Builders of packaging and assembly machines need an AC servo motor with a holding brake and an absolute encoder for axes that must not drop or lose position when power fails. It drives the load direct from its shaft and is fed by an existing 460 V cabinet drive. A specialist motor maker sells it through dealers, who must be able to change the shaft seal or encoder without parting the motor body.

The maker winds and machines small motors. Fitters assemble them at benches, and tooling must pay back within two years. Works cost should stay under 700 dollars.

The motor must fit an IEC FF115 flange (95 mm pilot, four 10 mm holes on a 115 mm circle) and have a 19 x 40 mm shaft end with a 6 mm key. Hubs up to 75 mm across push right up to the shaft shoulder. Two existing cables end in MIL-DTL-26482 bayonet plugs, shell size 14: insert 14-12 for power, 14-19 for feedback. Coolant splashes the motor daily.

| Need | Target or limit |
|---|---|
| Yearly volume | 1,500 |
| Torque, stall / peak | 2.7 / 8.1 Nm |
| Speed; continuous power | 5,000 rpm; 1 kW |
| Holding torque, power off | 8.1 Nm |
| Brake supply | 24 V, 1 A at most |
| Absolute position | over 4,096 turns |
| Radial load, middle of shaft end | 990 N to 1,000 rpm; 580 N at 5,000 rpm |
| Bearing life at either load | 25,000 h |
| Axial load, either way | 100 N |
| Sealing, plugs mated | IP67 |
| Length behind mounting face, plugs excluded | 290 mm |
| Width | 125 mm |
| Height above shaft axis | 100 mm |
| Mass | 13 kg |

## Design

**What the axis asks of the motor**

At 5,000 rpm (524 rad/s), 1 kW is 1.9 Nm, so the 2.7 Nm at stall sets the copper and the 8.1 Nm peak sets the magnets, keys and brake. The worst shaft load is 990 N at the middle of the 40 mm end. Daily coolant makes every joint a sealed one.

**Cheap magnets in a full-width frame**

Rare-earth magnets would make a smaller rotor, but the cost limit favours ferrite and the envelope has room for it. A slimmer ferrite motor doesn't fit: torque follows bore squared times length, so a 45 mm bore in place of 56 mm needs 90 x (56/45)² = 139 mm of stack. That makes the motor 312 mm long against 290 mm. I choose a 108 mm square frame with a 56 mm bore and a 90 mm stack.

The rotor has four poles in three rings of arcs. Each ring is turned 5° from the last, so together they spread over one 15° slot pitch and soften cogging. At full speed an arc pulls outward with 0.035 kg x 0.0217 m x 524² = about 210 N, so a 0.3 mm glass band backs up the glue. It leaves a running gap of 0.7 mm.

Twelve coils of 80 turns give 320 turns a phase. With an estimated 0.83 mWb per pole, a phase makes 4.44 x 167 Hz x 320 x 0.00083 x 0.97 = 191 V, and torque is 3 x 191/524 = 1.1 Nm/A. Stall takes about 2.45 A and peak about 7.35 A. Cold magnets raise the voltage between lines to an estimated 370 V, which 460 V still covers. Sheets of 0.5 mm electrical steel limit the iron loss at 167 Hz.

**A steel stack in an aluminium body**

The body pieces weigh about 2.7 kg in aluminium. Cast iron would add some 4.5 kg and take the motor from 11.4 to about 16 kg, over the limit. Aluminium also carries heat to the fins, but it grows away from steel. The stack is shrunk in with 0.09 mm of interference, which is gone after 0.09/(93 x 11.5e-6) = 84 K. A 3 mm key therefore carries the torque when the body is hot.

**Corners that let the bolts in**

A round flange with 9 mm of metal outside the bolt holes would be 143 mm across, against 125 mm allowed. A square one is 110 mm, with the bolts in its corners. Open pockets behind them admit the M8 screws.

The body is a front shield, an extruded housing and a rear housing. Four long tie bolts would hold all three, but then opening the rear would loosen the front. Four M5 x 55 screws enter each end of the extrusion instead. The front heads lie below the mounting face.

**Carrying belt pull for 25,000 hours**

The bearing centres are 194.5 mm apart and the load hangs 40.5 mm ahead of the front one, which takes 990 x 235/194.5 = 1,196 N, or 701 N at full speed. A 6204, rated 13.5 kN, lasts about 24,000 h at 5,000 rpm and misses. A 6205, rated 14.8 kN, lasts (14,800/701)³ x 10⁶/(60 x 5,000) = 31,000 h, and about the same at the slow-speed load.

The front bearing also locates the shaft. A shoulder and a circlip hold its inner ring, and a screwed retainer clamps the outer ring, so thrust is held both ways. The rear 6203 slides against a wave spring, because the body and shaft grow by different amounts. At the 19 mm shoulder the shaft sees 19,800 Nmm/673 mm³ = 29 MPa in bending. Even four times that at a sharp corner or the circlip groove, 116 MPa, is under the 250 MPa or so that C45 stands in reversed bending.

**Holding with the power off**

A bought spring-applied brake holds 8.1 Nm and draws 0.9 A at 24 V. Placed beside the encoder it would shed lining dust onto the optics. It goes ahead of the rear bearing wall, with the encoder behind. A 4 mm dowel clocks it; even alone, at 35 mm radius, the dowel would carry 231 N, or 18 MPa in shear.

The encoder is bought too and counts 4,096 turns. Its spring coupling yields to shaft movement but holds it from turning.

**Two cables under 100 mm**

Receptacles stacked one above the other would need a box about 66 mm high, reaching about 120 mm above the axis. Side by side, 43 mm apart and facing the rear, they fit a 37 mm box that ends at 91 mm. A 4 mm partition parts the motor leads from the screened encoder pairs, and each group has its own window into the body. The motor leads pass the brake in a stiff duct over a flat on its top. Three thermal switches, one on each phase, report in series.

**Keeping coolant out**

O-rings of 2 mm in 1.6 mm grooves, a 20% squeeze, close the two body joints and the cover. Flat gaskets close the box and receptacles. A fluoroelastomer shaft seal runs at 6.3 m/s on a 24 mm track, which must be hardened; that isn't in the model yet. The bearing bore is 25 mm, so the bearing passes over that track without touching it.

**Tools that 3,000 motors can pay for**

Two years' output must carry the tooling. The front shield, rear housing, cover and box are gravity die cast in A356: the dies cost less than pressure dies, and the castings can be heat treated. They need draft and machined seats. The housing has one section throughout, so it is extruded, sawn and bored, with straight fins. Laminations number 270,000 a year and justify a progressive die. The retainer does not, so it is laser cut. Shaft, rotor core and balance rings are turned. Bearings, brake, encoder, magnets, seals and connectors are bought.

**Bench order and dealer service**

The wound stack drops into the heated housing. The front bearing goes into the shield under its retainer, the rotor is pressed in, and the housing follows over it. The rear housing arrives with bearing and brake fitted. The connector box is wired and tested on the bench, then plugs into keyed sockets; its motor leads have enough slack to lift it 35 mm.

The shaft seal is pressed in from outside after the body is closed, so a dealer can change it without opening the body. Four cover screws expose the encoder, which must be zeroed again after a change.

**Check against the brief**

- Stall torque and 1 kW: to be tested for heat; the wire carries 2.45/0.353 = 6.9 A/mm² at stall.
- Peak torque: to be tested; the estimated field on the magnets is 240 kA/m, against the 400 kA/m they stand.
- 5,000 rpm: voltage suffices by estimate; the banded rotor is to be spin tested.
- Holding torque and supply: the supply is met, 0.9 A of 1 A. The brake's rating of 8.1 Nm leaves no margin in torque, so its maker must guarantee it as a minimum, hot and worn, or a stronger brake is needed.
- Absolute position: met, 4,096 turns.
- Radial loads and life: met by calculation for fatigue, about 31,000 h at either load, for radial load alone. The life at 5,000 rpm with the 100 N thrust and the wave spring's push added isn't shown, and must be worked out from the spring's force; the grease life of the sealed bearings is to be tested.
- Axial load: met, held both ways; 100 N on the circlip groove's 42 mm² wall is 2.4 MPa, where C45 yields at about 300 MPa.
- IP67: to be tested, once the seal's track is hardened.
- Length, width, height: met at 263, 110 and 91 mm.
- Mass: met at the stated 11.4 kg; the pieces add up to an estimated 9.7 kg.
- Flange, shaft end, hubs and plugs: met with a 95 mm pilot, four 10 mm holes on 115 mm, a 19 x 40 mm end with a 6 mm key, and inserts 14-12 and 14-19; the shield's recess is 84 mm for the 75 mm hubs.
- Seal and encoder service: met.
- Volume, cost and tooling payback: not costed; quotes at 1,500 a year must be summed against 700 dollars and two years before release. Ferrite, gravity dies and the laser-cut retainer serve them.

Three other weak spots stay open. The thick rib for the box's earth screw may be porous at the thread, so it gets copper chills in the die and the first castings must be sectioned. The housing wall thins to about 1.2 mm between a fin groove and the mouth of each joint bore; trial machining and a leak test must prove it, or the grooves become shallower. The inside of the winding heads has no paper and relies on air to the rotor, about 4 mm at the balance rings; that gap must be checked against the drive's voltage peaks and tested at high voltage.

design.py (build123d, millimetres) builds the pieces and their assembly, and ends with product, the parts list, where each made piece names the folder of its shop programs. Its other words: bodies: what moves as one, the first standing still; joins: how the copies of a body hold; joints: a tree, each at 0 in the pose drawn; after: joints that move first; flexible: thin and springy; stops: copies that meet at the end of a range; springs: their two ends; cables: drawn only; order: each copy with the way it comes from, and how far; show: about six seconds of the product at work; stands: false if it is held, hung or bolted down; mounted: what a wall, door or bench holds; in_place: wound, tied or threaded where it sits; carries: the load of its use; yearly: how many are made in a year; spec: the ratings, loads, sizes and flows of such a product; drives: what moves each axis. Part 1 of 2:

FILE: design.py
"""Brushless AC servo motor: 108 mm frame, 460 V, 2.7 Nm, 5000 rpm, with holding brake and multi-turn encoder."""
from functools import cache
from math import atan2, cos, degrees, hypot, radians, sin, sqrt, tan

from build123d import *


# Round pieces are built along their own Z, with Y up. A name that ends in _x is a distance behind the mounting face.
# Angles about the shaft count from the far side (0) over the top (90) to the near side (180).

# Body
frame = 108
flange = 110
axis_height = flange / 2
front_length, housing_length, rear_length = 50, 137, 56
rear_x = front_length + housing_length
cover_x = rear_x + rear_length
band = 59
hollow_r, hollow_draft = 24.5, 3
groove_count, groove_pitch, groove_width, groove_depth = 7, 5.3, 3.6, 4
groove_draft, groove_root_r, groove_runout_r = 12, 0.85, 14
profile_r = 0.4
cast_edge_r = 1
lead_in = 0.5
sides = (0, 90, 180, 270)

# Screws: clearance hole, coarse pitch, counterbore. All but the earth screws go in with thread locker.
# No screw hole leads from outside into the sealed room.
clearance = {3: 3.4, 4: 4.5, 5: 5.5}
pitch = {3: 0.5, 4: 0.7, 5: 0.8, 6: 1}
counterbore = {4: 8, 5: 9}
drill_point = 140

# Body joints
joint_bore, bore_lead, bore_lead_length = 96, 0.5, 1.2  # takes a spigot at each end of the housing
housing_bore, step_bore = 93, 92  # the stack lies between the step and the front spigot
spigot_play, spigot_length, joint_depth = 0.08, 6, 6.5
room_d, core_draft, core_r = 88, 2, 3  # both rooms are bored, 2 clear of the winding heads
cord, gland_depth, gland_width, gland_start = 2, 1.6, 2.6, 1.6  # O-ring and its groove
gland_middle = gland_start + gland_width / 2
body_screw_circle, body_screw_angle = 105, 26.5
body_screw_length, body_screw_grip = 55, 44
body_thread, body_drill = 13, 16

# Front shield: flange FF115 to IEC 60072
flange_r, flange_thickness, flange_draft = 15, 11.5, 2.5
pilot_d, pilot_height = 95, 3
recess_d, recess_x = 84, 1  # a hub passes into the pilot and seats on the shaft's shoulder
eye_x, eye_seat_d, eye_thread, eye_drill = 20, 6, 10, 13  # M6 in the middle groove on top
bolt_circle, bolt_hole, bolt_seat_d, bolt_seat_x = 115, 10, 16, 10
pocket_band, pocket_rear_band, pocket_r, pocket_floor_r = 62, 60.5, 11, 1.5
ramp_x, lip_x = 43, 49
front_groove_width, groove_full_x, front_fin_gap = 3.2, 22, 2
track_d, seal_d, seal_width, seal_x = 24, 40, 7, 1.5  # the bearing passes clear over the seal's track
web_bore, web_x, relief_d = 36, 11, 46  # a press sleeve and the circlip pass the web
front_bearing = (25, 33.6, 52, 15)  # 6205: bore, inner ring, outside, width
front_bearing_x, raceway_depth = 13, 0.6
retainer_x = front_bearing_x + front_bearing[3]
retainer_d, retainer_thickness, retainer_play = 78, 5, 0.4
retainer_nip = 0.2  # the outer ring stands proud by more than its width's tolerance
retainer_screw_circle, retainer_angles, countersink_d = 66, (30, 150, 270), 9
hub_x = retainer_x - retainer_nip
hub_d, front_room_x = retainer_d + retainer_play, 30  # the retainer's pilot

# Rear housing
rear_taper, rear_fin_gap = 1, 0.5
pad_width, pad_height, pad_stock, pad_chamfer = 93, 53, 1.5, 0.8
room_x, brake_seat_x, brake_seat_play = 206, 208, 0.1
rear_bearing = (17, 24.4, 40, 12)  # 6203
rear_bearing_x, rear_bearing_play = 209, 0.01
wave_height, wave_od, wave_id, wave_thickness = 2.5, 39, 33, 0.5
wave_x = rear_bearing_x + rear_bearing[3]
wall_bore, encoder_x, encoder_room_d = 32, 226, 80
power_window = (205, 13.5, 18, 30)  # middle x and y, length, width
signal_window = (226.5, -11, 15, 11)
window_floor, window_r = 32, 4.5
small_thread, small_drill = 9, 12  # M4 holes
arm_thread, arm_drill = 8, 10  # M3 holes
earth_x, earth_y = 217.5, 35  # protective earth on the far side, the box's bond on the near side

# Encoder cover
cover_d, cover_flange, cover_rim, cover_step, cover_draft = 104, 4, 6.5, 16.5, 3
dome_d, dome_height, cover_wall, cover_bore = 81, 20, 3.5, 72
cover_screw_circle, cover_screw_angle, cover_seat_d, cover_seat = 92, 63, 8.5, 3.3

# Connector box, built about the middle of its underside
box_x, box_length, box_width, box_height = 217.5, 32, 90, 37
box_r, box_draft, foot_blend = 3, 2, 1.5
box_wall, box_rear_wall = 4, 6.5
land_x, land_width, land_top, land_r, land_stock = 18, 75, 36.5, 1, 2.4  # raised face for the receptacles
partition_y, partition = -3.5, 4  # parts the power room from the signal room
rib_y, rib_z = -28, 24  # under the signal room's roof, for the box's earth screw
bond_x, bond_y, bond_z, bond_seat, bond_thread, bond_drill = -2, -34, 25.5, 10, 8, 9.5
foot_front, foot_rear, foot_thickness, foot_r = -26.5, 24.5, 3, 2
foot_screws = [(x, y) for x in (-21, 20.2) for y in (-41, 41)]  # they pass beside the receptacles
gasket_thickness, gasket_squeezed = 1, 0.85
gasket_land, gasket_ear = 4, 5.5  # narrow, so that four M4 screws squeeze it
box_z = axis_height + pad_height + gasket_squeezed

# Receptacles: MIL-DTL-26482 box mount, shell size 14
socket_y, socket_z = 21.5, 21
barrel_d, barrel_length, socket_flange, socket_flange_thickness, socket_screw_pitch = 22.2, 11, 28.6, 2.4, 23
socket_back_d, socket_back_length, socket_hole = 20, 8, 21
socket_thread, socket_drill = 5.8, 6.8  # blind
contact_tail, size_16, size_20 = 3, 1.6, 1
power_circles, power_pair_angle = (6.4, 13), 30  # insert 14-12: four of size 16 inside four pairs of size 20
signal_pitch = 3.3  # insert 14-19: size 20 on a hexagonal grid
socket_x = box_x + land_x + gasket_squeezed

# Stator
stack_x, lamination_thickness, lamination_count = 57, 0.5, 180
stack_length = lamination_count * lamination_thickness
stator_d, stator_bore = housing_bore + 0.09, 56  # bonded shrink fit
slot_count, tooth_width, slot_opening = 24, 2.8, 2.2
slot_start, slot_end, slot_r, slot_corner_r = 29, 40.2, 1.5, 0.3
slot_angle = 360 / slot_count
weld_notch_d, weld_angles = 3, (45, 135, 225)
# A key in the stack's leading end steers it down the housing's keyway, and carries the torque when the housing is hot.
stator_key, stator_key_length, stator_key_angle, stator_key_r = 3, 36, 315, 44.6
stator_keyway_width, stator_keyway_r = stator_key + 0.03, 47.8
stack_end_x = stack_x + stack_length
coil_turn_count, coil_wire = 80, 0.67  # 48% of the lined slot is copper
liner_thickness, liner_cuff = 0.25, 3
wedge_thickness, wedge_lap = 0.35, 3  # the wedge's legs lap inside the liner
coil_count, coil_span, head_length, knee_length, nose_length = 12, 5, 20, 6, 4
coil_pitch = 360 / coil_count
leg_angle, paper_angle, slant_paper_angle = 27, 0.5, 1.2  # widths in the winding heads
inner_layer, outer_layer, nose_radii = (28.5, 34.4), (35.4, 41.5), (28.3, 41.7)  # radii in the winding heads
layer_paper_r, link_room = 34.5, 2
head_x = stack_end_x + head_length
switch_angles, switch_arc, switch_width, switch_thickness = (150, 270, 30), 20, 5.5, 2.8  # one on each phase
switch_r = nose_radii[1] + liner_thickness
phase_way, phase_way_d, switch_way, switch_way_d, duct_wall = (9, 37), 5, (4.5, 38.2), 3, 0.5  # bores of the lead duct
duct_x, switch_way_x, duct_end_x = head_x + 1.6, 176, 198

# Rotor
core_d, core_bore, core_press = 40, 25, 0.04
magnet_d, magnet_angle, magnet_rings, glue_line = 54, 82, 3, 0.03
magnet_pitch = stack_length / magnet_rings
magnet_length = magnet_pitch - 0.3  # room for its tolerance of 0.1 and for glue
magnet_skew = slot_angle / magnet_rings
band_thickness, ring_width, ring_bore = 0.3, 8, core_bore + 0.1
ring_d = 49  # the bare rings keep an insulating air gap to the winding heads

# Shaft: end 19 k6 x 40 to IEC 60072, keys to DIN 6885, circlip grooves to DIN 471
end_d, end_length, keyway_angle = 19, 40, 215
key_width, key_length, keyway_depth, keyway_end_x = 6, 30, 3.5, -3
keyway_width = key_width - 0.02  # P9
end_thread, end_drill = 16, 21  # M6
end_centre, tail_centre = 8, 5.5  # mouths of the 60 degree centres
seat_press, collar_d, front_seat_x, slip = 0.01, 31, 9.5, 0.02
hub_bore = 22  # its step gives the rear bearing the shoulder of 21.2 that it needs
tail_d, tail_x, shaft_end_x, tail_thread, tail_drill = 10, 222, 236, 10, 13
front_groove_d, rear_groove_d, clip_groove_width, clip_thickness = 23.9, 21, 1.3, 1.2
shaft_chamfer, track_lead = 0.3, 0.8
core_seat_x = stack_x - ring_width

# Brake
brake_d, brake_bore, clip_room, brake_x = 80, 24, (34, 3), 171
brake_flat, armature_flat = 33, 32  # heights of the flat on top, over which the lead duct lies
end_plate_thickness, disc_thickness, armature_thickness, brake_gap = 4, 5, 5, 0.25
disc_d, plate_bore = 62, 38
brake_hub_x, brake_hub_length, brake_hub_flats, brake_hub_d, brake_key_length = 167.5, 16, 28, 36, 14
brake_coil = (44, 60, 17)  # bore, outside, length
guide_circle, guide_d, guide_angles = 70, 6, (30, 150, 270)  # tapped through, for the plate's screws and the housing's
spring_d, spring_wire, spring_length, spring_spread = 6.5, 1.1, 17, 20
dowel_d, dowel_length, dowel_press, dowel_play, dowel_angle = 4, 24, 0.02, 0.1, 330  # clocks the brake
disc_x = brake_x + end_plate_thickness
armature_x = disc_x + disc_thickness
spring_x = armature_x + armature_thickness
magnet_x = spring_x + brake_gap
brake_body_length = brake_seat_x - magnet_x
rear_clip_x = brake_hub_x + brake_hub_length
brake_key_x = brake_hub_x + brake_hub_length / 2

# Encoder
encoder_d, encoder_length, encoder_hub_d, encoder_hub_length = 50, 20, 16, 18
encoder_gap, board_thickness = 2, 1.6
arm_circle, arm_thickness, arm_width, arm_angles = 70, 0.25, 10, (0, 180)
coupling_ring, coupling_height = (26.5, 30.5), 10
plug_y, plug_z, plug_ways, plug_pitch = signal_window[1], 9, 9, 1.25
plug_length, plug_depth, plug_grip, plug_wall = 7, 5, 0.06, 0.6
encoder_plug_size = (plug_ways * plug_pitch + 1, 3)
plug_x = encoder_x + encoder_length + board_thickness + plug_wall + encoder_plug_size[1] / 2

# Sockets of the motor's leads, in the power window: y, ways, pitch
phase_joint, brake_joint, switch_joint = (13.5, 3, 4.2), (24, 2, 2.5), (3, 2, 2)
joint_x, joint_thickness, joint_height, joint_rise = 209.7, 4.2, 8, 3
joint_screw_x, joint_ear, joint_ear_width = 217.5, 1.5, 6

# Earth points
lug_reach, lug_height, lug_thickness, washer_thickness = 6.2, 8, 0.8, 0.5


def polar(r, angle):
    return r * cos(radians(angle)), r * sin(radians(angle))


def on_circle(d, angles):
    return [polar(d / 2, a) for a in angles]


def slope(angle):
    return tan(radians(angle))


body_screws = on_circle(body_screw_circle, [body_screw_angle + a for a in sides])
cover_screws = on_circle(cover_screw_circle, [cover_screw_angle + a for a in sides])
flange_bolts = on_circle(bolt_circle, [45 + a for a in sides])
retainer_screws = on_circle(retainer_screw_circle, retainer_angles)
brake_guides = on_circle(guide_circle, guide_angles)
brake_springs = on_circle(guide_circle, [a + side * spring_spread for a in guide_angles for side in (-1, 1)])
dowel_at = polar(guide_circle / 2, dowel_angle)
earth_screws = [(earth_x, side * earth_y) for side in (1, -1)]
joint_screws = [(joint_screw_x, y) for y, _, _ in (phase_joint, brake_joint, switch_joint)]
arm_screws = on_circle(arm_circle, arm_angles)
weld_notches = on_circle(stator_d, weld_angles)
socket_screws = [(u * socket_screw_pitch / 2, v * socket_screw_pitch / 2) for u, v in ((-1, -1), (1, -1), (1, 1), (-1, 1))]
power_contacts = on_circle(power_circles[0], [45 + a for a in sides])
auxiliary_contacts = on_circle(power_circles[1], [a + side * power_pair_angle / 2 for a in sides for side in (-1, 1)])
signal_contacts = [((k - (4 - abs(row)) / 2) * signal_pitch, row * signal_pitch * cos(radians(30))) for row in range(-2, 3) for k in range(5 - abs(row))]
groove_offsets = [(k - groove_count // 2) * groove_pitch for k in range(groove_count)]
UP = (Align.CENTER, Align.CENTER, Align.MIN)
DOWN = (Align.CENTER, Align.CENTER, Align.MAX)


# ---------------------------------------------------------------- sketches and features that pieces share

def outline(corners, plane=Plane.XY):
    """A closed sketch through corners (u, v) or (u, v, radius)."""
    with BuildSketch(plane) as sketch:
        with BuildLine():
            Polyline(*[c[:2] for c in corners], close=True)
        make_face()
        for u, v, radius in (c for c in corners if len(c) == 3):
            fillet(sketch.vertices().sort_by_distance((u, v, 0))[0], radius)
    return sketch.sketch


def half_section(corners):
    """The sketch of a round piece, from corners (diameter, z) or (diameter, z, radius)."""
    return outline([(c[0] / 2, *c[1:]) for c in corners], Plane.XZ)


def to_axis(corners):
    """The same, closed along the axis."""
    return half_section([(0, corners[0][1]), *corners, (0, corners[-1][1])])


def ring_section(bore, outside, length, edge=0.0):
    with BuildSketch(Plane.XZ) as sketch:
        with Locations((bore / 2, 0)):
            Rectangle((outside - bore) / 2, length, align=Align.MIN)
        if edge:
            chamfer(sketch.vertices(), edge)
    return sketch.sketch


def sector(radii, middle, angle, z=0.0, corner=0.0):
    with BuildSketch(Plane.XY.offset(z)) as sketch:
        with BuildLine():
            inner, outer = ([polar(r, middle + k * angle / 2) for k in (-1, 0, 1)] for r in radii)
            Line(inner[0], outer[0])
            ThreePointArc(*outer)
            Line(outer[2], inner[2])
            ThreePointArc(*inner[::-1])
        make_face()
        if corner:
            fillet(sketch.vertices(), corner)
    return sketch.sketch


def tapped_hole(d, thread, drilled):
    """A blind tapped hole that goes down from the origin."""
    core = d - pitch[d]
    with BuildPart() as hole:
        revolve(half_section([(0, 0), (d, 0), (d, -thread), (core, -thread), (core, -drilled),
                              (0, -drilled - core / 2 / slope(drill_point / 2))]), Axis.Z)
    return hole.part


def spigot_profile(bore, face, way):
    """A spigot for that bore, with its O-ring groove and lead-in, from the joint face outward."""
    d, root = bore - spigot_play, bore - 2 * gland_depth
    steps = [(d, 0), (d, gland_start), (root, gland_start), (root, gland_start + gland_width), (d, gland_start + gland_width),
             (d, spigot_length - lead_in), (d - 2 * lead_in, spigot_length)]
    return [(across, face + way * z) for across, z in steps]


def hollow_section(across, flat, radius, z):
    """The hollow in one corner of a body that is so wide across, between flat bands of that width."""
    edge, half, out = flat / 2, across / 2, flange / 2 + 5
    corner = (edge + half * slope(hollow_draft)) / (1 + slope(hollow_draft))
    mouth = edge - (out - half) * slope(hollow_draft)
    return outline([(corner, corner, radius), (out, mouth), (out, out), (mouth, out)], Plane.XY.offset(z))


def cast_groove_section(width, z):
    """A cast groove in the side that faces +X."""
    floor, out = frame / 2 - groove_depth, frame / 2 + 2
    narrow, wide = (width / 2 + (x - frame / 2) * slope(groove_draft) for x in (floor, out))
    return outline([(floor, -narrow, groove_root_r), (out, -wide), (out, wide), (floor, narrow, groove_root_r)], Plane.XY.offset(z))


def fin_end_section(across, z, gap):
    """What is taken off the cast fins where they stop short of a joint."""
    floor, out = across / 2 - groove_depth + 0.6, across / 2 + 1
    return outline([(floor, z + 3), (floor, z - gap), (across / 2 - 0.8, z - gap - 0.4), (out, z - gap - 2), (out, z + 3)], Plane.XZ)


def slot_half_width(r):
    return r * slope(slot_angle / 2) - tooth_width / 2 / cos(radians(slot_angle / 2))


def mirrored(corners):
    """Corners above the X axis, from the outside in, completed below it."""
    return [(c[0], -c[1], *c[2:]) for c in corners[::-1]] + corners


slot_corners = mirrored([(slot_end, slot_half_width(slot_end), slot_r), (slot_start, slot_half_width(slot_start), slot_corner_r),
                         (slot_start, slot_opening / 2, slot_corner_r), (stator_bore / 2 - 1, slot_opening / 2, slot_corner_r)])
key_notch_corners = mirrored([(r, (stator_key - 0.02) / 2, slot_corner_r) for r in (stator_d / 2 + 1, stator_key_r)])


# ---------------------------------------------------------------- body

@cache
def front_skin(stock=0.0):
    """The outside of the front casting, with stock on both end faces."""
    taper = (flange - frame) / front_length
    with BuildPart() as pocket:
        loft([hollow_section(flange, pocket_band, pocket_r, flange_thickness - 3), hollow_section(frame, pocket_rear_band, pocket_r, ramp_x),
              hollow_section(frame, band, hollow_r, lip_x), hollow_section(frame, band, hollow_r, front_length + 3)], ruled=True)
        floor = Plane((*flange_bolts[0], flange_thickness), z_dir=(*polar(slope(flange_draft), 45), 1))
        split(bisect_by=floor)
        fillet(pocket.faces().sort_by(Axis.Z)[0].edges().sort_by_distance((0, 0, 0))[:3], pocket_floor_r)
    with BuildPart() as groove:
        extrude(cast_groove_section(front_groove_width, groove_full_x), front_length, dir=(0, 0, 1))
        revolve(cast_groove_section(front_groove_width, groove_full_x), Axis((frame / 2 - groove_depth + groove_runout_r, 0, groove_full_x), (0, -1, 0)), 60)
    with BuildPart() as fin_ends:
        extrude(fin_end_section(frame, front_length, front_fin_gap), groove_offsets[-1], both=True)
    with BuildPart() as skin:
        for z in (-stock, front_length + stock):
            with BuildSketch(Plane.XY.offset(z)):
                RectangleRounded(flange - taper * z, flange - taper * z, flange_r - taper * z / 2)
        loft(ruled=True)
        with PolarLocations(0, 4):
            add(pocket.part, mode=Mode.SUBTRACT)
        fillet([e for e in skin.edges(Select.NEW) if e.center().Z < front_length + stock - 0.1], cast_edge_r)
        with PolarLocations(0, 4):
            with Locations(*[(0, y) for y in groove_offsets]):
                add(groove.part, mode=Mode.SUBTRACT)
            add(fin_ends.part, mode=Mode.SUBTRACT)
    return skin.part


seal_bore_profile = [(recess_d + 2 * lead_in, -pilot_height), (recess_d, lead_in - pilot_height), (recess_d, recess_x),
                     (seal_d + 2 * bore_lead, recess_x), (seal_d, recess_x + bore_lead_length),
                     (seal_d, seal_x + seal_width), (web_bore, seal_x + seal_width)]
front_room_profile = [(room_d + 2 * lead_in, front_length + spigot_length), (room_d, front_length + spigot_length - bore_lead_length), (room_d, front_room_x)]
front_bore_profile = [(hub_d + 2 * lead_in, front_room_x), (hub_d, front_room_x - lead_in), (hub_d, hub_x),
                      (front_bearing[2] + 2 * lead_in, hub_x), (front_bearing[2], hub_x - lead_in),
                      (front_bearing[2], front_bearing_x), (relief_d, front_bearing_x), (relief_d, web_x), (web_bore, web_x)]
pilot_profile = [(pilot_d - 2 * lead_in, -pilot_height), (pilot_d, lead_in - pilot_height), (pilot_d, 0)]


def make_front_shield():
    with BuildPart() as shield:
        add(front_skin())
        revolve(to_axis(pilot_profile), Axis.Z)
        revolve(to_axis(spigot_profile(joint_bore, front_length, 1)), Axis.Z)
        revolve(to_axis(seal_bore_profile + (front_room_profile + front_bore_profile)[::-1]), Axis.Z, mode=Mode.SUBTRACT)
        with BuildSketch(Plane.XY.offset(bolt_seat_x)):  # flat seats for the mounting bolts, open to the corners
            with PolarLocations(bolt_circle / 2 + bolt_seat_d, 4, 45):
                SlotCenterToCenter(2 * bolt_seat_d, bolt_seat_d)
        extrude(amount=4, mode=Mode.SUBTRACT)
        with Locations(*flange_bolts):
            Cylinder(bolt_hole / 2, flange_thickness, align=UP, mode=Mode.SUBTRACT)
        with Locations(*body_screws):
            Cylinder(clearance[5] / 2, front_length, align=UP, mode=Mode.SUBTRACT)
            Cylinder(counterbore[5] / 2, front_length - body_screw_grip, align=UP, mode=Mode.SUBTRACT)
        with Locations(*[(x, y, hub_x) for x, y in retainer_screws]):
            add(tapped_hole(4, small_thread, small_drill), mode=Mode.SUBTRACT)
        with Locations(Plane((0, frame / 2 - groove_depth, eye_x), z_dir=(0, 1, 0))):
            Cylinder(eye_seat_d / 2, 2 * groove_depth, align=UP, mode=Mode.SUBTRACT)
            add(tapped_hole(6, eye_thread, eye_drill), mode=Mode.SUBTRACT)
    return shield.part


@cache
def housing_section():
    """The extruded section without its bore. The floors of the grooves follow the bore, for an even wall."""
    with BuildSketch() as section:
        Rectangle(frame, frame)
        with PolarLocations(0, 4):
            add(hollow_section(frame, band, hollow_r, 0), mode=Mode.SUBTRACT)
            with Locations(*[(sqrt((frame / 2 - groove_depth) ** 2 - y ** 2), y) for y in groove_offsets]):
                RectangleRounded(3 * groove_depth, groove_width, cast_edge_r, align=(Align.MIN, Align.CENTER), mode=Mode.SUBTRACT)
        fillet([v for v in section.vertices() if max(abs(v.X), abs(v.Y)) > frame / 2 - 0.01], profile_r)
    return section.sketch


housing_front_profile = [(joint_bore + 2 * bore_lead, 0), (joint_bore, bore_lead_length), (joint_bore, joint_depth),
                         (housing_bore + 2 * lead_in, joint_depth), (housing_bore, joint_depth + lead_in),
                         (housing_bore, stack_end_x - front_length), (step_bore, stack_end_x - front_length)]
housing_rear_profile = [(joint_bore + 2 * bore_lead, housing_length), (joint_bore, housing_length - bore_lead_length),
                        (joint_bore, housing_length - joint_depth), (step_bore, housing_length - joint_depth)]


def make_stator_housing():
    with BuildPart() as housing:
        extrude(housing_section(), housing_length)
        revolve(to_axis(housing_front_profile + housing_rear_profile[::-1]), Axis.Z, mode=Mode.SUBTRACT)
        with BuildSketch():
            Rectangle(stator_keyway_r, stator_keyway_width, rotation=stator_key_angle, align=(Align.MIN, Align.CENTER))
        extrude(amount=housing_length, mode=Mode.SUBTRACT)
        with Locations(*body_screws):
            with Locations(Rot(180, 0, 0), Pos(0, 0, housing_length)):
                add(tapped_hole(5, body_thread, body_drill), mode=Mode.SUBTRACT)
    return housing.part


def rear_section(z):
    less = 2 * rear_taper * z / rear_length
    with BuildSketch(Plane.XY.offset(z)) as section:
        Rectangle(frame - less, frame - less)
        with PolarLocations(0, 4):
            add(hollow_section(frame - less, band - less, hollow_r, 0), mode=Mode.SUBTRACT)
        Rectangle(pad_width - less, pad_height + pad_stock, align=(Align.CENTER, Align.MIN))
        fillet([v for v in section.vertices() if max(abs(v.X), abs(v.Y)) > (frame - less) / 2 - 0.01], cast_edge_r)
    return section.sketch


@cache
def rear_skin(stock=0.0):
    """The outside of the rear casting, with stock on both end faces. The pad stands high, to be milled."""
    with BuildPart() as groove:
        extrude(cast_groove_section(groove_width, 0), rear_length + 5, dir=(-rear_taper, 0, rear_length), both=True)
    with BuildPart() as fin_ends:
        extrude(fin_end_section(frame - 2 * rear_taper, rear_length, rear_fin_gap), groove_offsets[-1], both=True)
    with BuildPart() as skin:
        loft([rear_section(z) for z in (-stock, rear_length + stock)], ruled=True)
        with Locations(*[Rot(0, 0, a) for a in sides if a != 90]):
            with Locations(*[(0, y) for y in groove_offsets]):
                add(groove.part, mode=Mode.SUBTRACT)
            add(fin_ends.part, mode=Mode.SUBTRACT)
    return skin.part


brake_room_profile = [(room_d + 2 * lead_in, -spigot_length), (room_d, bore_lead_length - spigot_length), (room_d, room_x - rear_x)]
rear_seat_d = rear_bearing[2] + rear_bearing_play
brake_seat_d = brake_d + brake_seat_play
rear_bore_profile = [(d, x - rear_x) for d, x in [
    (brake_seat_d + 2 * lead_in, room_x), (brake_seat_d, room_x + lead_in), (brake_seat_d, brake_seat_x), (rear_seat_d + 2 * lead_in, brake_seat_x),
    (rear_seat_d, brake_seat_x + lead_in), (rear_seat_d, wave_x + wave_height), (wall_bore, wave_x + wave_height)]]
encoder_room_profile = [(encoder_room_d + 2 * bore_lead, rear_length), (encoder_room_d, rear_length - bore_lead_length),
                        (encoder_room_d, encoder_x - rear_x), (wall_bore, encoder_x - rear_x)]


def make_rear_housing():
    pad = Plane((0, pad_height, -rear_x), x_dir=(0, 0, 1), z_dir=(0, 1, 0))  # its x and y are the motor's
    with BuildPart() as housing:
        add(rear_skin())
        split(bisect_by=pad, keep=Keep.BOTTOM)
        extrude(outline([(pad_height, rear_length - pad_chamfer), (pad_height, rear_length), (pad_height - pad_chamfer, rear_length)], Plane.YZ),
                pad_width, both=True, mode=Mode.SUBTRACT)
        revolve(to_axis(spigot_profile(joint_bore, 0, -1)), Axis.Z)
        revolve(to_axis(brake_room_profile + rear_bore_profile + encoder_room_profile[::-1]), Axis.Z, mode=Mode.SUBTRACT)
        with BuildSketch(pad):  # separate ways for the power leads and the encoder's pairs
            for x, y, length, width in (power_window, signal_window):
                with Locations((x, y)):
                    RectangleRounded(length, width, window_r)
        extrude(amount=window_floor - pad_height, mode=Mode.SUBTRACT)
        with Locations(pad):
            with Locations(*earth_screws, *[(box_x + x, y) for x, y in foot_screws]):
                add(tapped_hole(4, small_thread, small_drill), mode=Mode.SUBTRACT)
            with Locations(*joint_screws):
                add(tapped_hole(3, arm_thread, arm_drill), mode=Mode.SUBTRACT)
        with Locations(*[(x, y, rear_length) for x, y in body_screws]):
            CounterBoreHole(clearance[5] / 2, counterbore[5] / 2, rear_length - body_screw_grip)
        with Locations(*[(x, y, rear_length) for x, y in cover_screws]):
            add(tapped_hole(4, small_thread, small_drill), mode=Mode.SUBTRACT)
        with Locations((0, 0, encoder_x - rear_x)):
            with Locations(*brake_guides):
                Hole(clearance[4] / 2)
            with Locations(dowel_at):
                Hole((dowel_d - dowel_press) / 2)
            with Locations(*arm_screws):
                add(tapped_hole(3, arm_thread, arm_drill), mode=Mode.SUBTRACT)
    return housing.part


dome_r = ((dome_d / 2) ** 2 + (dome_height - cover_rim) ** 2) / (2 * (dome_height - cover_rim))


def dome_section(radius, d, foot_d, foot, corner=0.0):
    """A spherical cap about the dome's centre that ends at diameter d, on a drafted skirt down to foot."""
    centre = dome_height - dome_r
    edge = (d / 2, centre + sqrt(radius ** 2 - (d / 2) ** 2))
    with BuildSketch(Plane.XZ) as sketch:
        with BuildLine():
            Polyline((0, centre + radius), (0, foot), (foot_d / 2, foot), edge)
            RadiusArc(edge, (0, centre + radius), -radius)
        make_face()
        if corner:
            fillet(sketch.vertices().sort_by_distance((*edge, 0))[0], corner)
    return sketch.sketch


def cover_room():
    return dome_section(dome_r - cover_wall, cover_bore - 1, cover_bore + 0.5, -spigot_length - 3, core_r)


@cache
def cover_skin(stock=0.0):
    """The outside of the cover: a rim that steps down under the plugs, and a dome."""
    with BuildPart() as skin:
        revolve(to_axis([(cover_d + 2 * stock * slope(cover_draft), -stock),
                         (cover_d - 2 * cover_rim * slope(cover_draft), cover_rim, cast_edge_r)]), Axis.Z)
        extrude(outline([(cover_step + 0.3, cover_flange, 0.8), (cover_d, cover_flange), (cover_d, cover_rim + 1), (cover_step, cover_rim + 1)], Plane.YZ),
                cover_d, both=True, mode=Mode.SUBTRACT)
        revolve(dome_section(dome_r, dome_d - 1, dome_d, 1), Axis.Z)
    return skin.part


def make_encoder_cover():
    with BuildPart() as cover:
        add(cover_skin())
        revolve(to_axis(spigot_profile(encoder_room_d, 0, -1)), Axis.Z)
        revolve(cover_room(), Axis.Z, mode=Mode.SUBTRACT)
        with Locations(*[(x, y, cover_rim) for x, y in cover_screws]):
            CounterBoreHole(clearance[4] / 2, cover_seat_d / 2, cover_rim - cover_seat)
    return cover.part


def box_block(front, rear, width, bottom, top, radius, middle=0.0):
    """A drafted block with round edges; its sizes hold at z = 0."""
    with BuildPart() as block:
        for z in (bottom, top):
            less = 2 * z * slope(box_draft)
            with BuildSketch(Plane.XY.offset(z)):
                with Locations(((front + rear) / 2, middle)):
                    Rectangle(rear - front - less, width - less)
        loft(ruled=True)
        fillet([e for e in block.edges() if e.center().Z > bottom + 0.1], radius)
    return block.part


box_room_front, box_room_rear, box_room_side = box_wall - box_length / 2, box_length / 2 - box_rear_wall, box_width / 2 - box_wall


def box_core():
    """The signal room and the power room, less the rib under the roof."""
    root = rib_y + (box_height - rib_z) * slope(cover_draft)
    with BuildPart() as rooms:
        for near, far in ((-box_room_side, partition_y - partition / 2), (partition_y + partition / 2, box_room_side)):
            add(box_block(box_room_front, box_room_rear, far - near, -3, box_height - box_wall, box_r, (near + far) / 2))
        extrude(outline([(-box_width, rib_z), (rib_y, rib_z), (root, box_height), (-box_width, box_height)], Plane.YZ),
                box_length, both=True, mode=Mode.SUBTRACT)
    return rooms.part


@cache
def box_casting(stock=0.0):
    """The box as cast: with stock on its land and, if given, under its foot."""
    wall_x, wall_top = (z * slope(box_draft) - box_length / 2 for z in (foot_thickness, foot_thickness + 2 * foot_blend))
    with BuildPart() as box:
        add(box_block(foot_front, foot_rear, box_width, -stock, box_height, foot_r))
        extrude(outline([(-box_length, foot_thickness), (wall_x, foot_thickness, foot_blend), (wall_top, foot_thickness + 2 * foot_blend),
                         (wall_top + box_r, foot_thickness + 2 * foot_blend + box_r), (0, foot_thickness), (box_length, foot_thickness),
                         (box_length, 2 * box_height), (-box_length, 2 * box_height)], Plane.XZ), box_width, both=True, mode=Mode.SUBTRACT)
        add(box_block(-box_length / 2, box_length / 2, box_width, -stock, box_height, box_r))
        add(box_block(0, land_x + land_stock, land_width, -stock, land_top, land_r))
        add(box_core(), mode=Mode.SUBTRACT)
    return box.part


def make_connector_box():
    land = Plane.YZ.offset(land_x)
    with BuildPart() as box:
        add(box_casting())
        with Locations((land_x, 0, foot_thickness)):  # milled face for the receptacles
            Box(5, box_width, box_height, align=(Align.MIN, Align.CENTER, Align.MIN), mode=Mode.SUBTRACT)
        with BuildSketch(land):
            with Locations((-socket_y, socket_z), (socket_y, socket_z)):
                Circle(socket_hole / 2)
        extrude(amount=box_room_rear - 2.5 - land_x, mode=Mode.SUBTRACT)
        with Locations(land):
            with Locations((-socket_y, socket_z), (socket_y, socket_z)):
                with Locations(*socket_screws):
                    add(tapped_hole(3, socket_thread, socket_drill), mode=Mode.SUBTRACT)
        with BuildSketch(Plane.XY.offset(bond_z)):  # bare seat for the earth lug
            with Locations((bond_x, bond_y + bond_seat / 2)):
                SlotCenterToCenter(bond_seat, bond_seat, rotation=90)
        extrude(amount=-3, mode=Mode.SUBTRACT)
        with Locations(Location((bond_x, bond_y, bond_z), (180, 0, 0))):
            add(tapped_hole(4, bond_thread, bond_drill), mode=Mode.SUBTRACT)
        with Locations(*foot_screws):
            Cylinder(clearance[4] / 2, foot_thickness, align=UP, mode=Mode.SUBTRACT)
    return box.part


def rectangle_corners(x0, x1, width, radius):
    return [(x0, -width / 2, radius), (x1, -width / 2, radius), (x1, width / 2, radius), (x0, width / 2, radius)]


box_gasket_corners = rectangle_corners(foot_front, foot_rear + 1, box_width + 1, foot_r)
ear_front, ear_rear, ear_side = foot_screws[0][0] + gasket_ear, foot_screws[-1][0] - gasket_ear, foot_screws[-1][1] - gasket_ear
box_gasket_window = mirrored([(x, y, foot_r) for x, y in (
    (foot_rear - gasket_land, ear_side), (ear_rear, ear_side), (ear_rear, box_width / 2 - gasket_land),
    (ear_front, box_width / 2 - gasket_land), (ear_front, ear_side), (foot_front + gasket_land, ear_side))])
socket_gasket_size = socket_flange + 1
socket_gasket_corners = rectangle_corners(-socket_gasket_size / 2, socket_gasket_size / 2, socket_gasket_size, foot_r)


def make_box_gasket():
    with BuildPart() as gasket:
        extrude(outline(box_gasket_corners), gasket_thickness)
        extrude(outline(box_gasket_window), gasket_thickness, mode=Mode.SUBTRACT)
        with Locations(*foot_screws):
            Hole(clearance[4] / 2)
    return gasket.part


def make_receptacle_gasket():
    with BuildPart() as gasket:
        extrude(outline(socket_gasket_corners), gasket_thickness)
        Hole(socket_hole / 2)
        with Locations(*socket_screws):
            Hole(clearance[3] / 2)
    return gasket.part


def receptacle(insert):
    """insert: {pin diameter: places}."""
    mouth = socket_flange_thickness + barrel_length
    well_d, well_depth = barrel_d - 3, 9
    with BuildPart() as shell:
        with BuildSketch():
            RectangleRounded(socket_flange, socket_flange, foot_r)
            with Locations(*socket_screws):
                Circle(clearance[3] / 2, mode=Mode.SUBTRACT)
        extrude(amount=socket_flange_thickness)
        revolve(to_axis([(socket_back_d - 1, -socket_back_length), (socket_back_d, lead_in - socket_back_length), (socket_back_d, 0), (barrel_d, 0),
                         (barrel_d, mouth, lead_in), (well_d, mouth), (well_d, mouth - well_depth)]), Axis.Z)
        with Locations((0, 0, mouth - 3.5)):  # bayonet pins
            with PolarLocations(barrel_d / 2, 3, 30):
                Cylinder(1, 2.4, rotation=(0, 90, 0))
        with Locations((0, well_d / 2, mouth)):  # keyway
            Box(2.5, 1.4, well_depth, align=DOWN, mode=Mode.SUBTRACT)
        for contact_d, contacts in insert.items():
            with Locations(*[(x, y, mouth - 3) for x, y in contacts]):
                Cylinder(contact_d / 2, mouth - 3 + socket_back_length + contact_tail, align=DOWN)
    return shell.part


def make_power_receptacle():
    return receptacle({size_16: power_contacts, size_20: auxiliary_contacts})


def make_feedback_receptacle():
    return receptacle({size_20: signal_contacts})


def make_rating_plate():
    with BuildPart() as plate:
        with BuildSketch():
            RectangleRounded(70, 9, 1)
        extrude(amount=0.2)
    return plate.part


# ---------------------------------------------------------------- stator

def make_lamination():
    with BuildPart() as lamination:
        with BuildSketch():
            Circle(stator_d / 2)
            Circle(stator_bore / 2, mode=Mode.SUBTRACT)
            with PolarLocations(0, slot_count, slot_angle / 2):
                add(outline(slot_corners), mode=Mode.SUBTRACT)
            with Locations(*weld_notches):
                Circle(weld_notch_d / 2, mode=Mode.SUBTRACT)
            add(outline(key_notch_corners), rotation=stator_key_angle, mode=Mode.SUBTRACT)
        extrude(amount=lamination_thickness)
    return lamination.part


def slot_section(start, inset, z, corner=()):
    """The slot from the radius start outward, less inset at the flanks and the floor."""
    end = slot_end - inset
    return outline(mirrored([(end, slot_half_width(end) - inset, slot_r - inset), (start, slot_half_width(start) - inset, *corner)]), Plane.XY.offset(z))


def make_slot_liner():
    with BuildPart() as liner:
        for inset, mode in ((0, Mode.ADD), (liner_thickness, Mode.SUBTRACT)):
            extrude(slot_section(slot_start + slot_corner_r, inset, -liner_cuff), stack_length + 2 * liner_cuff, mode=mode)
    return liner.part


def wedge_section(z):
    """A cap over the slot's mouth, with its legs inside the liner."""
    back, leg = slot_start + wedge_thickness, slot_start + wedge_thickness + wedge_lap
    inside = liner_thickness + wedge_thickness
    return outline(mirrored([(r, slot_half_width(r) - inset) for r, inset in
                             ((back, inside), (leg, inside), (leg, liner_thickness), (slot_start, liner_thickness))]), Plane.XY.offset(z))


def make_slot_wedge():
    with BuildPart() as wedge:
        extrude(wedge_section(-liner_cuff), stack_length + 2 * liner_cuff, dir=(0, 0, 1))
    return wedge.part


# Heights in a winding head, from the middle of the stack: the legs slant in three stages from the knee to the nose.
knee_z, nose_z = stack_length / 2 + knee_length, stack_length / 2 + head_length - nose_length
slant_levels = [knee_z + (nose_z - knee_z) * k / 3 for k in range(4)]
side_angle = coil_span * slot_angle / 2


def make_coil():
    """In each head one side rises in the outer layer and the other in the inner, to meet in a nose."""
    cuff = stack_length / 2 + liner_cuff
    with BuildPart() as coil:
        extrude(sector(nose_radii, 0, coil_pitch - paper_angle, nose_z, 1.2), nose_length)
        fillet(coil.edges().group_by(Axis.Z)[-1], 1)
        for layer, slot in ((outer_layer, -side_angle), (inner_layer, side_angle)):
            bar = slot_section(slot_start + wedge_thickness, liner_thickness, cuff, (0.6,)).rotate(Axis.Z, slot)
            extrude(bar, -cuff)
            extrude(wedge_section(0).rotate(Axis.Z, slot), cuff, dir=(0, 0, 1), mode=Mode.SUBTRACT)
            slant = [sector(layer, slot * (1 - k / 3), leg_angle if k else slot_angle - 2, z, 2) for k, z in enumerate(slant_levels)]
            loft([bar, *slant], ruled=True)
        mirror(about=Plane.XY)
    return coil.part


def make_rear_phase_paper():
    """Parts a coil from the next: a flag on the tooth between two phases, a leaf in each layer, and one between the noses."""
    with BuildPart() as paper:
        extrude(sector(nose_radii, -coil_pitch, paper_angle, stack_length / 2), knee_length, dir=(0, 0, 1))
        for layer, slot, tooth in ((outer_layer, -side_angle, -coil_pitch), (inner_layer, side_angle, 2 * coil_pitch)):
            slant = [sector(layer, slot * (1 - k / 3) + coil_pitch / 2, slant_paper_angle, slant_levels[k]) for k in (1, 2, 3)]
            loft([sector(layer, tooth, paper_angle, knee_z), *slant], ruled=True)
        extrude(sector(nose_radii, coil_pitch / 2, paper_angle, nose_z), nose_length + 0.2, dir=(0, 0, 1))
    return paper.part


def make_front_phase_paper():
    with BuildPart() as paper:
        add(make_rear_phase_paper())
        mirror(about=Plane.XY, mode=Mode.REPLACE)
    return paper.part


def make_layer_paper():
    """Lies between the two layers of a head, where the phases cross."""
    return plain_ring(2 * layer_paper_r, 2 * (layer_paper_r + liner_thickness), nose_z - knee_z)


def head_wrap_section(length):
    """Paper round a winding head and over its end."""
    bore, lip = 2 * nose_radii[1], 2 * nose_radii[0]
    outside, end = bore + 2 * liner_thickness, length + liner_thickness
    return half_section([(bore, 0), (outside, 0), (outside, end), (lip, end), (lip, length), (bore, length)])


def make_head_collar():
    """Insulates the front winding head from the casting and the retainer."""
    with BuildPart() as collar:
        revolve(head_wrap_section(head_length + lead_in), Axis.Z)
    return collar.part


def make_head_cap():
    """Insulates the rear head, its links and the star point from the brake and the thermal switches."""
    with BuildPart() as cap:
        revolve(head_wrap_section(head_length + link_room), Axis.Z)
        with Locations(phase_way):
            Hole(phase_way_d / 2 + duct_wall + 0.02)
    return cap.part


def make_lead_duct():
    """A stiff twin sleeve that takes the phase leads and, apart from them, the switches' leads past the brake."""
    ways = ((phase_way, phase_way_d, 0), (switch_way, switch_way_d, switch_way_x - duct_x))
    with BuildPart() as duct:
        for wall, mode in ((duct_wall, Mode.ADD), (0, Mode.SUBTRACT)):
            for at, bore, start in ways:
                with Locations((*at, start)):
                    Cylinder(bore / 2 + wall, duct_end_x - duct_x - start, align=UP, mode=mode)
    return duct.part


def make_stator_key():
    with BuildPart() as key:
        add(parallel_key(stator_key_length, stator_key))
        chamfer(key.edges().group_by(Axis.X)[0], 0.2)
    return key.part


def make_thermal_switch():
    """In its own insulating cap. It lies along a coil's nose, outside the head's paper."""
    with BuildPart() as switch:
        extrude(sector((switch_r, switch_r + switch_thickness), 0, switch_arc, 0, 0.8), -switch_width)
    return switch.part


# ---------------------------------------------------------------- rotor

shaft_steps = [  # diameter, from, to
    (end_d + seat_press, -end_length, 0),
    (track_d, 0, front_seat_x),
    (front_bearing[0] + seat_press, front_seat_x, retainer_x),
    (collar_d, retainer_x, core_seat_x),
    (core_bore + core_press, core_seat_x, brake_hub_x),
    (hub_bore - slip, brake_hub_x, rear_bearing_x),
    (rear_bearing[0] + seat_press, rear_bearing_x, tail_x),
    (tail_d - slip, tail_x, shaft_end_x)]
clip_grooves = ((front_groove_d, front_bearing_x - clip_groove_width), (rear_groove_d, rear_clip_x))


def lead_length(d):
    """Of the lead-in to that diameter: the seal's is a gentle cone."""
    return track_lead if d == track_d else shaft_chamfer


def make_shaft():
    with BuildPart() as shaft:
        for d, start, end in shaft_steps:  # each step has its lead-in on the side away from the collar
            front = [(d - 2 * shaft_chamfer, start), (d, start + lead_length(d))] if start < core_seat_x else [(d, start)]
            rear = [(d, end - shaft_chamfer), (d - 2 * shaft_chamfer, end)] if end > retainer_x else [(d, end)]
            revolve(to_axis(front + rear), Axis.Z)
        for d, x in clip_grooves:
            revolve(Pos(0, 0, x) * ring_section(d, collar_d, clip_groove_width), Axis.Z, mode=Mode.SUBTRACT)
        for d, middle, length in ((end_d, keyway_end_x - end_length, 2 * end_length), (hub_bore, brake_key_x, brake_key_length)):
            with BuildSketch(Plane.YZ.offset(d / 2 - keyway_depth)):
                with Locations((0, middle)):
                    SlotOverall(length, keyway_width, rotation=90)
            extrude(amount=key_width, mode=Mode.SUBTRACT)
        with Locations(Location((0, 0, -end_length), (180, 0, 0))):
            add(tapped_hole(6, end_thread, end_drill), mode=Mode.SUBTRACT)
            Cone(0, end_centre / 2, end_centre / 2 / slope(30), align=DOWN, mode=Mode.SUBTRACT)
        with Locations((0, 0, shaft_end_x)):
            add(tapped_hole(4, tail_thread, tail_drill), mode=Mode.SUBTRACT)
            Cone(0, tail_centre / 2, tail_centre / 2 / slope(30), align=DOWN, mode=Mode.SUBTRACT)
    return shaft.part


def make_rotor_core():
    with BuildPart() as core:
        revolve(ring_section(core_bore, core_d, stack_length, lead_in), Axis.Z)
    return core.part


def make_balance_ring():
    with BuildPart() as ring:
        revolve(ring_section(ring_bore, ring_d, ring_width, lead_in), Axis.Z)
    return ring.part


def make_magnet():
    with BuildPart() as magnet:
        extrude(sector((core_d / 2 + glue_line, magnet_d / 2), 0, magnet_angle), magnet_length)
    return magnet.part


def make_rotor_band():
    with BuildPart() as tape:
        revolve(ring_section(magnet_d, magnet_d + 2 * band_thickness, stack_length), Axis.Z)
    return tape.part


def parallel_key(length, width=key_width):
    with BuildPart() as key:
        with BuildSketch(Plane.YZ):
            SlotOverall(length, width, rotation=90)
        extrude(amount=width)
    return key.part


def make_output_key():
    return parallel_key(key_length)


def make_brake_key():
    return parallel_key(brake_key_length)


# ---------------------------------------------------------------- bearings and seals

def plain_ring(bore, outside, length, edge=0.0):
    with BuildPart() as ring:
        revolve(ring_section(bore, outside, length, edge), Axis.Z)
    return ring.part


def ball_track(bore, split_d, outside, width, play):
    middle = (bore + outside) / 4
    with BuildPart() as track:
        with Locations((0, 0, width / 2)):
            Torus(middle, middle - split_d / 2 + raceway_depth + play)
    return track.part


def inner_ring(bore, split_d, outside, width):
    with BuildPart() as ring:
        revolve(ring_section(bore, split_d, width, lead_in), Axis.Z)
        add(ball_track(bore, split_d, outside, width, 0.03), mode=Mode.SUBTRACT)
    return ring.part


def outer_ring(bore, split_d, outside, width):
    """With the balls, cage and both seals, which lie just under its faces."""
    land = outside - (split_d - bore)
    with BuildPart() as ring:
        revolve(ring_section(land, outside, width, 0.3), Axis.Z)
        revolve(Pos(0, 0, 0.3) * ring_section(split_d + 0.06, land, width - 0.6), Axis.Z)
        add(ball_track(bore, split_d, outside, width, 0))
    return ring.part


def make_front_bearing_inner():
    return inner_ring(*front_bearing)


def make_front_bearing_outer():
    return outer_ring(*front_bearing)


def make_rear_bearing_inner():
    return inner_ring(*rear_bearing)


def make_rear_bearing_outer():
    return outer_ring(*rear_bearing)


def make_bearing_retainer():
    with BuildPart() as retainer:
        Cylinder(retainer_d / 2, retainer_thickness, align=UP)
        Hole(relief_d / 2)
        with Locations(*[(x, y, retainer_thickness) for x, y in retainer_screws]):
            CounterSinkHole(clearance[4] / 2, countersink_d / 2, counter_sink_angle=90)
    return retainer.part


def circlip(groove_d):
    with BuildPart() as clip:
        with BuildSketch():
            with Locations((-0.5, 0)):
                Circle(groove_d / 2 + 2.2)
            with Locations((groove_d / 2 + 1.5, 0)):
                RectangleRounded(5, 9, 1.5)
                Rectangle(8, 1.5, mode=Mode.SUBTRACT)
                with Locations((0.4, -2.6), (0.4, 2.6)):
                    Circle(1, mode=Mode.SUBTRACT)
            Circle(groove_d / 2, mode=Mode.SUBTRACT)
        extrude(amount=clip_thickness)
    return clip.part


def make_front_circlip():
    return circlip(front_groove_d)


def make_circlip():
    return circlip(rear_groove_d)


def make_wave_spring():
    """Three waves, drawn a tenth into the bearing and the housing that they press apart."""
    swing, steps = (wave_height - wave_thickness) / 2 + 0.1, 12
    with BuildPart() as spring:
        for wave in range(3):
            for k in range(steps + 1):
                angle = 120 * (wave + k / steps)
                middle = (*polar((wave_od + wave_id) / 4, angle), wave_height / 2 + swing * sin(radians(3 * angle)))
                with BuildSketch(Plane(middle, x_dir=(*polar(1, angle), 0), z_dir=(*polar(1, angle + 90), 0))):
                    Rectangle((wave_od - wave_id) / 2, wave_thickness)
            loft()
    return spring.part

def make_shaft_seal():
    """Its back is at z = 0, with the second lip; the open side and the sprung lip face the oil or water outside."""
    lip = track_d - 0.3
    with BuildPart() as seal:
        revolve(half_section([(lip + 0.1, 0), (seal_d - 1, 0), (seal_d, lead_in), (seal_d, seal_width), (seal_d - 4, seal_width),
                              (seal_d - 4, 2), (lip + 5, 2), (lip + 5, 6), (lip + 2, 6), (lip, 5), (lip, 4.5), (lip + 2, 2),
                              (lip + 2, 1.2), (lip + 0.1, 0.4)]), Axis.Z)
    return seal.part


def o_ring(bore):
    with BuildPart() as ring:
        Torus((bore + cord) / 2, cord / 2)
    return ring.part


def make_front_o_ring():
    return o_ring(joint_bore - 2 * cord)


def make_rear_o_ring():
    return o_ring(joint_bore - 2 * cord)


def make_cover_o_ring():
    return o_ring(encoder_room_d - 2 * cord)


# ---------------------------------------------------------------- brake, bought as one unit

def brake_ring(bore, length, flat):
    """A ring of the brake, with the flat on top and its rim chamfered."""
    with BuildPart() as ring:
        with BuildSketch():
            Circle(brake_d / 2)
            split(bisect_by=Plane.XZ.offset(-flat))
            Circle(bore / 2, mode=Mode.SUBTRACT)
        extrude(amount=length)
        chamfer(ring.edges().filter_by(Plane.XY), 0.3)
    return ring.part


def make_brake_magnet():
    with BuildPart() as body:
        add(brake_ring(brake_bore, brake_body_length, brake_flat))
        revolve(ring_section(*brake_coil), Axis.Z, mode=Mode.SUBTRACT)
        Cylinder(clip_room[0] / 2, clip_room[1], align=UP, mode=Mode.SUBTRACT)
        with Locations(*brake_springs):
            Cylinder(spring_d / 2 + 0.25, spring_length - brake_gap, align=UP, mode=Mode.SUBTRACT)
        with Locations(*brake_guides):
            Hole(4 / 2)
        with Locations((*dowel_at, brake_body_length)):
            CounterSinkHole((dowel_d + dowel_play) / 2, dowel_d / 2 + lead_in, 2 * dowel_d, 90)
    return body.part


def make_brake_dowel():
    with BuildPart() as dowel:
        Cylinder(dowel_d / 2, dowel_length, align=UP)
        chamfer(dowel.edges().filter_by(GeomType.CIRCLE), 0.4)
    return dowel.part


def make_brake_coil():
    return plain_ring(*brake_coil[:2], brake_coil[2] - 1)


def make_brake_spring():
    return plain_ring(spring_d - 2 * spring_wire, spring_d, spring_length)


def make_brake_spacer():
    return plain_ring(4.2, guide_d, magnet_x - disc_x)


def make_brake_armature():
    with BuildPart() as armature:
        add(brake_ring(plate_bore, armature_thickness, armature_flat))
        with Locations(*brake_guides):
            Hole(guide_d / 2 + 0.05)
    return armature.part


def make_brake_end_plate():
    with BuildPart() as plate:
        add(brake_ring(plate_bore, end_plate_thickness, brake_flat))
        with Locations(*brake_guides):
            with Locations(Rot(180, 0, 0)):
                CounterSinkHole(clearance[4] / 2, countersink_d / 2, counter_sink_angle=90)
    return plate.part


def hub_section(play):
    with BuildSketch() as section:
        Rectangle(brake_hub_flats + play, brake_hub_flats + play, rotation=45)
        Circle((brake_hub_d + play) / 2, mode=Mode.INTERSECT)
    return section.sketch


def make_brake_disc():
    with BuildPart() as disc:
        Cylinder(disc_d / 2, disc_thickness, align=UP)
        extrude(hub_section(0.06), disc_thickness, mode=Mode.SUBTRACT)
    return disc.part


def make_brake_hub():
    with BuildPart() as hub:
        extrude(hub_section(0), brake_hub_length)
        chamfer(hub.edges().group_by(Axis.Z)[-1], 1)  # leads into the disc
        revolve(to_axis([(hub_bore + 2 * shaft_chamfer, 0), (hub_bore, shaft_chamfer), (hub_bore, brake_hub_length)]), Axis.Z, mode=Mode.SUBTRACT)
        Box(hub_bore / 2 + 2.8, key_width, brake_hub_length, align=(Align.MIN, Align.CENTER, Align.MIN), mode=Mode.SUBTRACT)
    return hub.part


# ---------------------------------------------------------------- encoder, bought as one unit, and wiring

def plug_section(width, height, grip=0.0):
    with BuildSketch() as section:
        Rectangle(width + grip, height + grip)
        with Locations((width / 2, height / 2)):  # a cut corner keys it
            Rectangle(1.5 - grip, 1.5 - grip, rotation=45, mode=Mode.SUBTRACT)
    return section.sketch


def keyed_plug(width, height):
    with BuildPart() as plug:
        extrude(plug_section(width, height, plug_grip), plug_length)
    return plug.part


def make_encoder_case():
    bore = encoder_hub_d + 0.06
    with BuildPart() as case:
        revolve(half_section([(bore, encoder_gap), (encoder_d, encoder_gap), (encoder_d, encoder_length),
                              (encoder_d - 6, encoder_length), (encoder_d - 6, encoder_length - 6), (bore, encoder_length - 6)]), Axis.Z)
    return case.part


def make_encoder_coupling():
    """The encoder's stator coupling: a floating ring with two leaves to the housing and, square to them, two to the case.
    Each pair yields along one radius, at 120 N/mm or less, and the ring along the shaft, at 1 N/mm; only turning is held."""
    (inner, outer), t = coupling_ring, arm_thickness
    top, toe = coupling_height + t, arm_circle / 2 + 3.5
    foot = [(outer - 1, coupling_height), (outer, coupling_height), (outer, 0), (toe, 0), (toe, t), (outer + t, t), (outer + t, top), (outer - 1, top)]
    tab = [(inner + 1, coupling_height), (inner, coupling_height), (inner, encoder_gap - t), (inner - 8, encoder_gap - t), (inner - 8, encoder_gap),
           (inner - t, encoder_gap), (inner - t, top), (inner + 1, top)]
    with BuildPart() as coupling:
        with BuildSketch(Plane.XY.offset(coupling_height)):
            Circle(outer)
            Circle(inner, mode=Mode.SUBTRACT)
            Rectangle(arm_width, 2 * inner, mode=Mode.SUBTRACT)
        extrude(amount=t)
        for angle in sides:
            extrude(outline(foot if angle in arm_angles else tab, Plane.XZ).rotate(Axis.Z, angle), arm_width / 2, both=True)
        with Locations(*arm_screws):
            Hole(clearance[3] / 2)
    return coupling.part


def make_encoder_hub():
    """The blind hollow shaft, which carries the code disc."""
    mouth, seat, disc = encoder_gap / 2, shaft_end_x - encoder_x, encoder_hub_length - 2
    with BuildPart() as hub:
        revolve(half_section([(tail_d + 1, mouth), (encoder_hub_d, mouth), (encoder_hub_d, disc), (encoder_d - 10, disc), (encoder_d - 10, disc + 1),
                              (encoder_hub_d, disc + 1), (encoder_hub_d, encoder_hub_length), (clearance[4], encoder_hub_length),
                              (clearance[4], seat), (tail_d, seat), (tail_d, mouth + lead_in)]), Axis.Z)
    return hub.part


def make_encoder_board():
    """With the keyed socket on its back, which stands clear of the rear housing and opens upward."""
    width, height = encoder_plug_size
    with BuildPart() as board:
        revolve(ring_section(12, encoder_d, board_thickness), Axis.Z)
        with Locations(*[(*p, board_thickness) for p in on_circle(28, (30, 270))]):
            Box(7, 9, 1.2, align=UP)
        with Locations((plug_y, plug_z + plug_depth, board_thickness)):
            Box(width + 2 * plug_wall, plug_length, height + 2 * plug_wall, align=(Align.CENTER, Align.MAX, Align.MIN))
        with BuildSketch(Plane((plug_y, plug_z, plug_x - encoder_x - encoder_length), x_dir=(1, 0, 0), z_dir=(0, 1, 0))):
            add(plug_section(width, height))
        extrude(amount=plug_length, mode=Mode.SUBTRACT)
    return board.part


def make_encoder_plug():
    return keyed_plug(*encoder_plug_size)


def lead_socket(joint):
    """Built about the middle of its underside, with an ear that lies on the pad."""
    _, ways, way_pitch = joint
    ear_z, screw = joint_height - joint_rise, joint_screw_x - joint_x
    with BuildPart() as socket:
        with BuildSketch(Plane.XY.offset(ear_z)):
            with Locations((screw / 2 + 1, 0)):
                SlotCenterToCenter(screw - 2, joint_ear_width)
            with Locations((screw, 0)):
                Circle(clearance[3] / 2, mode=Mode.SUBTRACT)
        extrude(amount=joint_ear)
        Box(joint_thickness + 2 * plug_wall, ways * way_pitch + 2 * plug_wall, joint_height, align=UP)
        with BuildSketch(Plane.XY.offset(joint_height)):
            add(plug_section(joint_thickness, ways * way_pitch))
        extrude(amount=-plug_depth, mode=Mode.SUBTRACT)
    return socket.part


def lead_plug(joint):
    _, ways, way_pitch = joint
    return keyed_plug(joint_thickness, ways * way_pitch)


def make_phase_socket():
    return lead_socket(phase_joint)


def make_phase_plug():
    return lead_plug(phase_joint)


def make_brake_socket():
    return lead_socket(brake_joint)


def make_brake_plug():
    return lead_plug(brake_joint)


def make_switch_socket():
    return lead_socket(switch_joint)


def make_switch_plug():
    return lead_plug(switch_joint)


def make_earth_lug():
    """Its barrel stands upright, and takes one conductor."""
    with BuildPart() as lug:
        with BuildSketch():
            Circle(4)
            Rectangle(4, lug_reach + 1, align=(Align.CENTER, Align.MIN))
            Circle(4.3 / 2, mode=Mode.SUBTRACT)
        extrude(amount=lug_thickness)
        with Locations((0, lug_reach)):
            Cylinder(1.8, lug_height, align=UP)
    return lug.part


def make_earth_washer():
    with BuildPart() as washer:
        revolve(ring_section(4.3, 8, washer_thickness), Axis.Z)
        with PolarLocations(4, 8):
            Box(1.6, 1, 2, mode=Mode.SUBTRACT)
    return washer.part


# ---------------------------------------------------------------- screws

def socket_screw(d, length, head, key):
    """head: the corners of its half section, from the shank to the top."""
    top = head[-1][1]
    with BuildPart() as screw:
        revolve(to_axis([(d - 1, -length), (d, 0.5 - length), *head]), Axis.Z)
        with BuildSketch(Plane.XY.offset(top)):
            RegularPolygon(key / 2, 6, major_radius=False)
        extrude(amount=-0.55 * key, mode=Mode.SUBTRACT)
    return screw.part


def cap_screw(d, length):
    across, key = {3: (5.5, 2.5), 4: (7, 3), 5: (8.5, 4)}[d]
    return socket_screw(d, length, [(d, 0), (across, 0), (across, 0.9 * d), (across - 0.2 * d, d)], key)


def button_screw(length):
    d, across, height, key = 4, 7.6, 2.2, 2.5
    return socket_screw(d, length, [(d, 0), (across, 0), (across, 0.2 * height), (0.78 * across, height, 0.55 * d), (1.2 * key, height)], key)


def countersunk_screw(length):
    return socket_screw(4, length, [(4, -2.5), (countersink_d, 0)], 2.5)


def pan_screw(d, length):
    across, height = {3: (5.6, 2.4), 4: (8, 3.1)}[d]
    with BuildPart() as screw:
        revolve(to_axis([(d - 1, -length), (d, 0.5 - length), (d, 0), (across, 0), (across, height, 0.6 * height)]), Axis.Z)
        with BuildSketch(Plane.XY.offset(height)):
            Rectangle(d, d / 5)
            Rectangle(d / 5, d)
        extrude(amount=-d / 2.5, mode=Mode.SUBTRACT)
    return screw.part


def make_body_screw():
    return cap_screw(5, body_screw_length)


def make_retainer_screw():
    return countersunk_screw(12)


def make_brake_screw():
    return cap_screw(4, 25)


def make_brake_plate_screw():
    return countersunk_screw(20)


def make_encoder_screw():
    return cap_screw(4, 16)


def make_ear_screw():
    return cap_screw(3, 8)


def make_arm_screw():
    return cap_screw(3, 6)


def make_cover_screw():
    return pan_screw(4, 10)


def make_box_screw():
    return button_screw(10)


def make_earth_screw():
    return button_screw(8)


def make_receptacle_screw():
    return pan_screw(3, 8)


# ---------------------------------------------------------------- assembly

def on_axis(x, turn=0.0, at=(0, 0)):
    """The place of a piece whose own Z runs rearward along the shaft."""
    return Pos(x, at[0], axis_height + at[1]) * Plane.YZ.location * Rot(0, 0, turn)


forward = Rot(180, 0, 0)
pad_z = axis_height + pad_height
power_at, feedback_at = ((y, box_z + socket_z - axis_height) for y in (socket_y, -socket_y))
earth_points = (*[Pos(*p, pad_z) * Rot(0, 0, 90) for p in earth_screws], Pos(box_x + bond_x, bond_y, box_z + bond_z) * Rot(0, 180, 0))
joint_z = pad_z + joint_rise - joint_height
joint_plug_z = pad_z + joint_rise - plug_depth
gasket_sink = (gasket_thickness - gasket_squeezed) / 2
slot_turns = [(k + 0.5) * slot_angle for k in range(slot_count)]
coil_turns = [k * coil_pitch for k in range(coil_count)]
stack_middle_x = stack_x + stack_length / 2

if __name__ == "__main__":
    lamination, liner, wedge, coil, magnet = make_lamination(), make_slot_liner(), make_slot_wedge(), make_coil(), make_magnet()
    front_paper, rear_paper, layer_paper = make_front_phase_paper(), make_rear_phase_paper(), make_layer_paper()
    thermal_switch, balance_ring, ear_screw = make_thermal_switch(), make_balance_ring(), make_ear_screw()
    earth_lug, earth_washer, earth_screw = make_earth_lug(), make_earth_washer(), make_earth_screw()
    brake_spring, brake_spacer, receptacle_gasket = make_brake_spring(), make_brake_spacer(), make_receptacle_gasket()
    body_screw, retainer_screw, brake_screw, plate_screw = make_body_screw(), make_retainer_screw(), make_brake_screw(), make_brake_plate_screw()
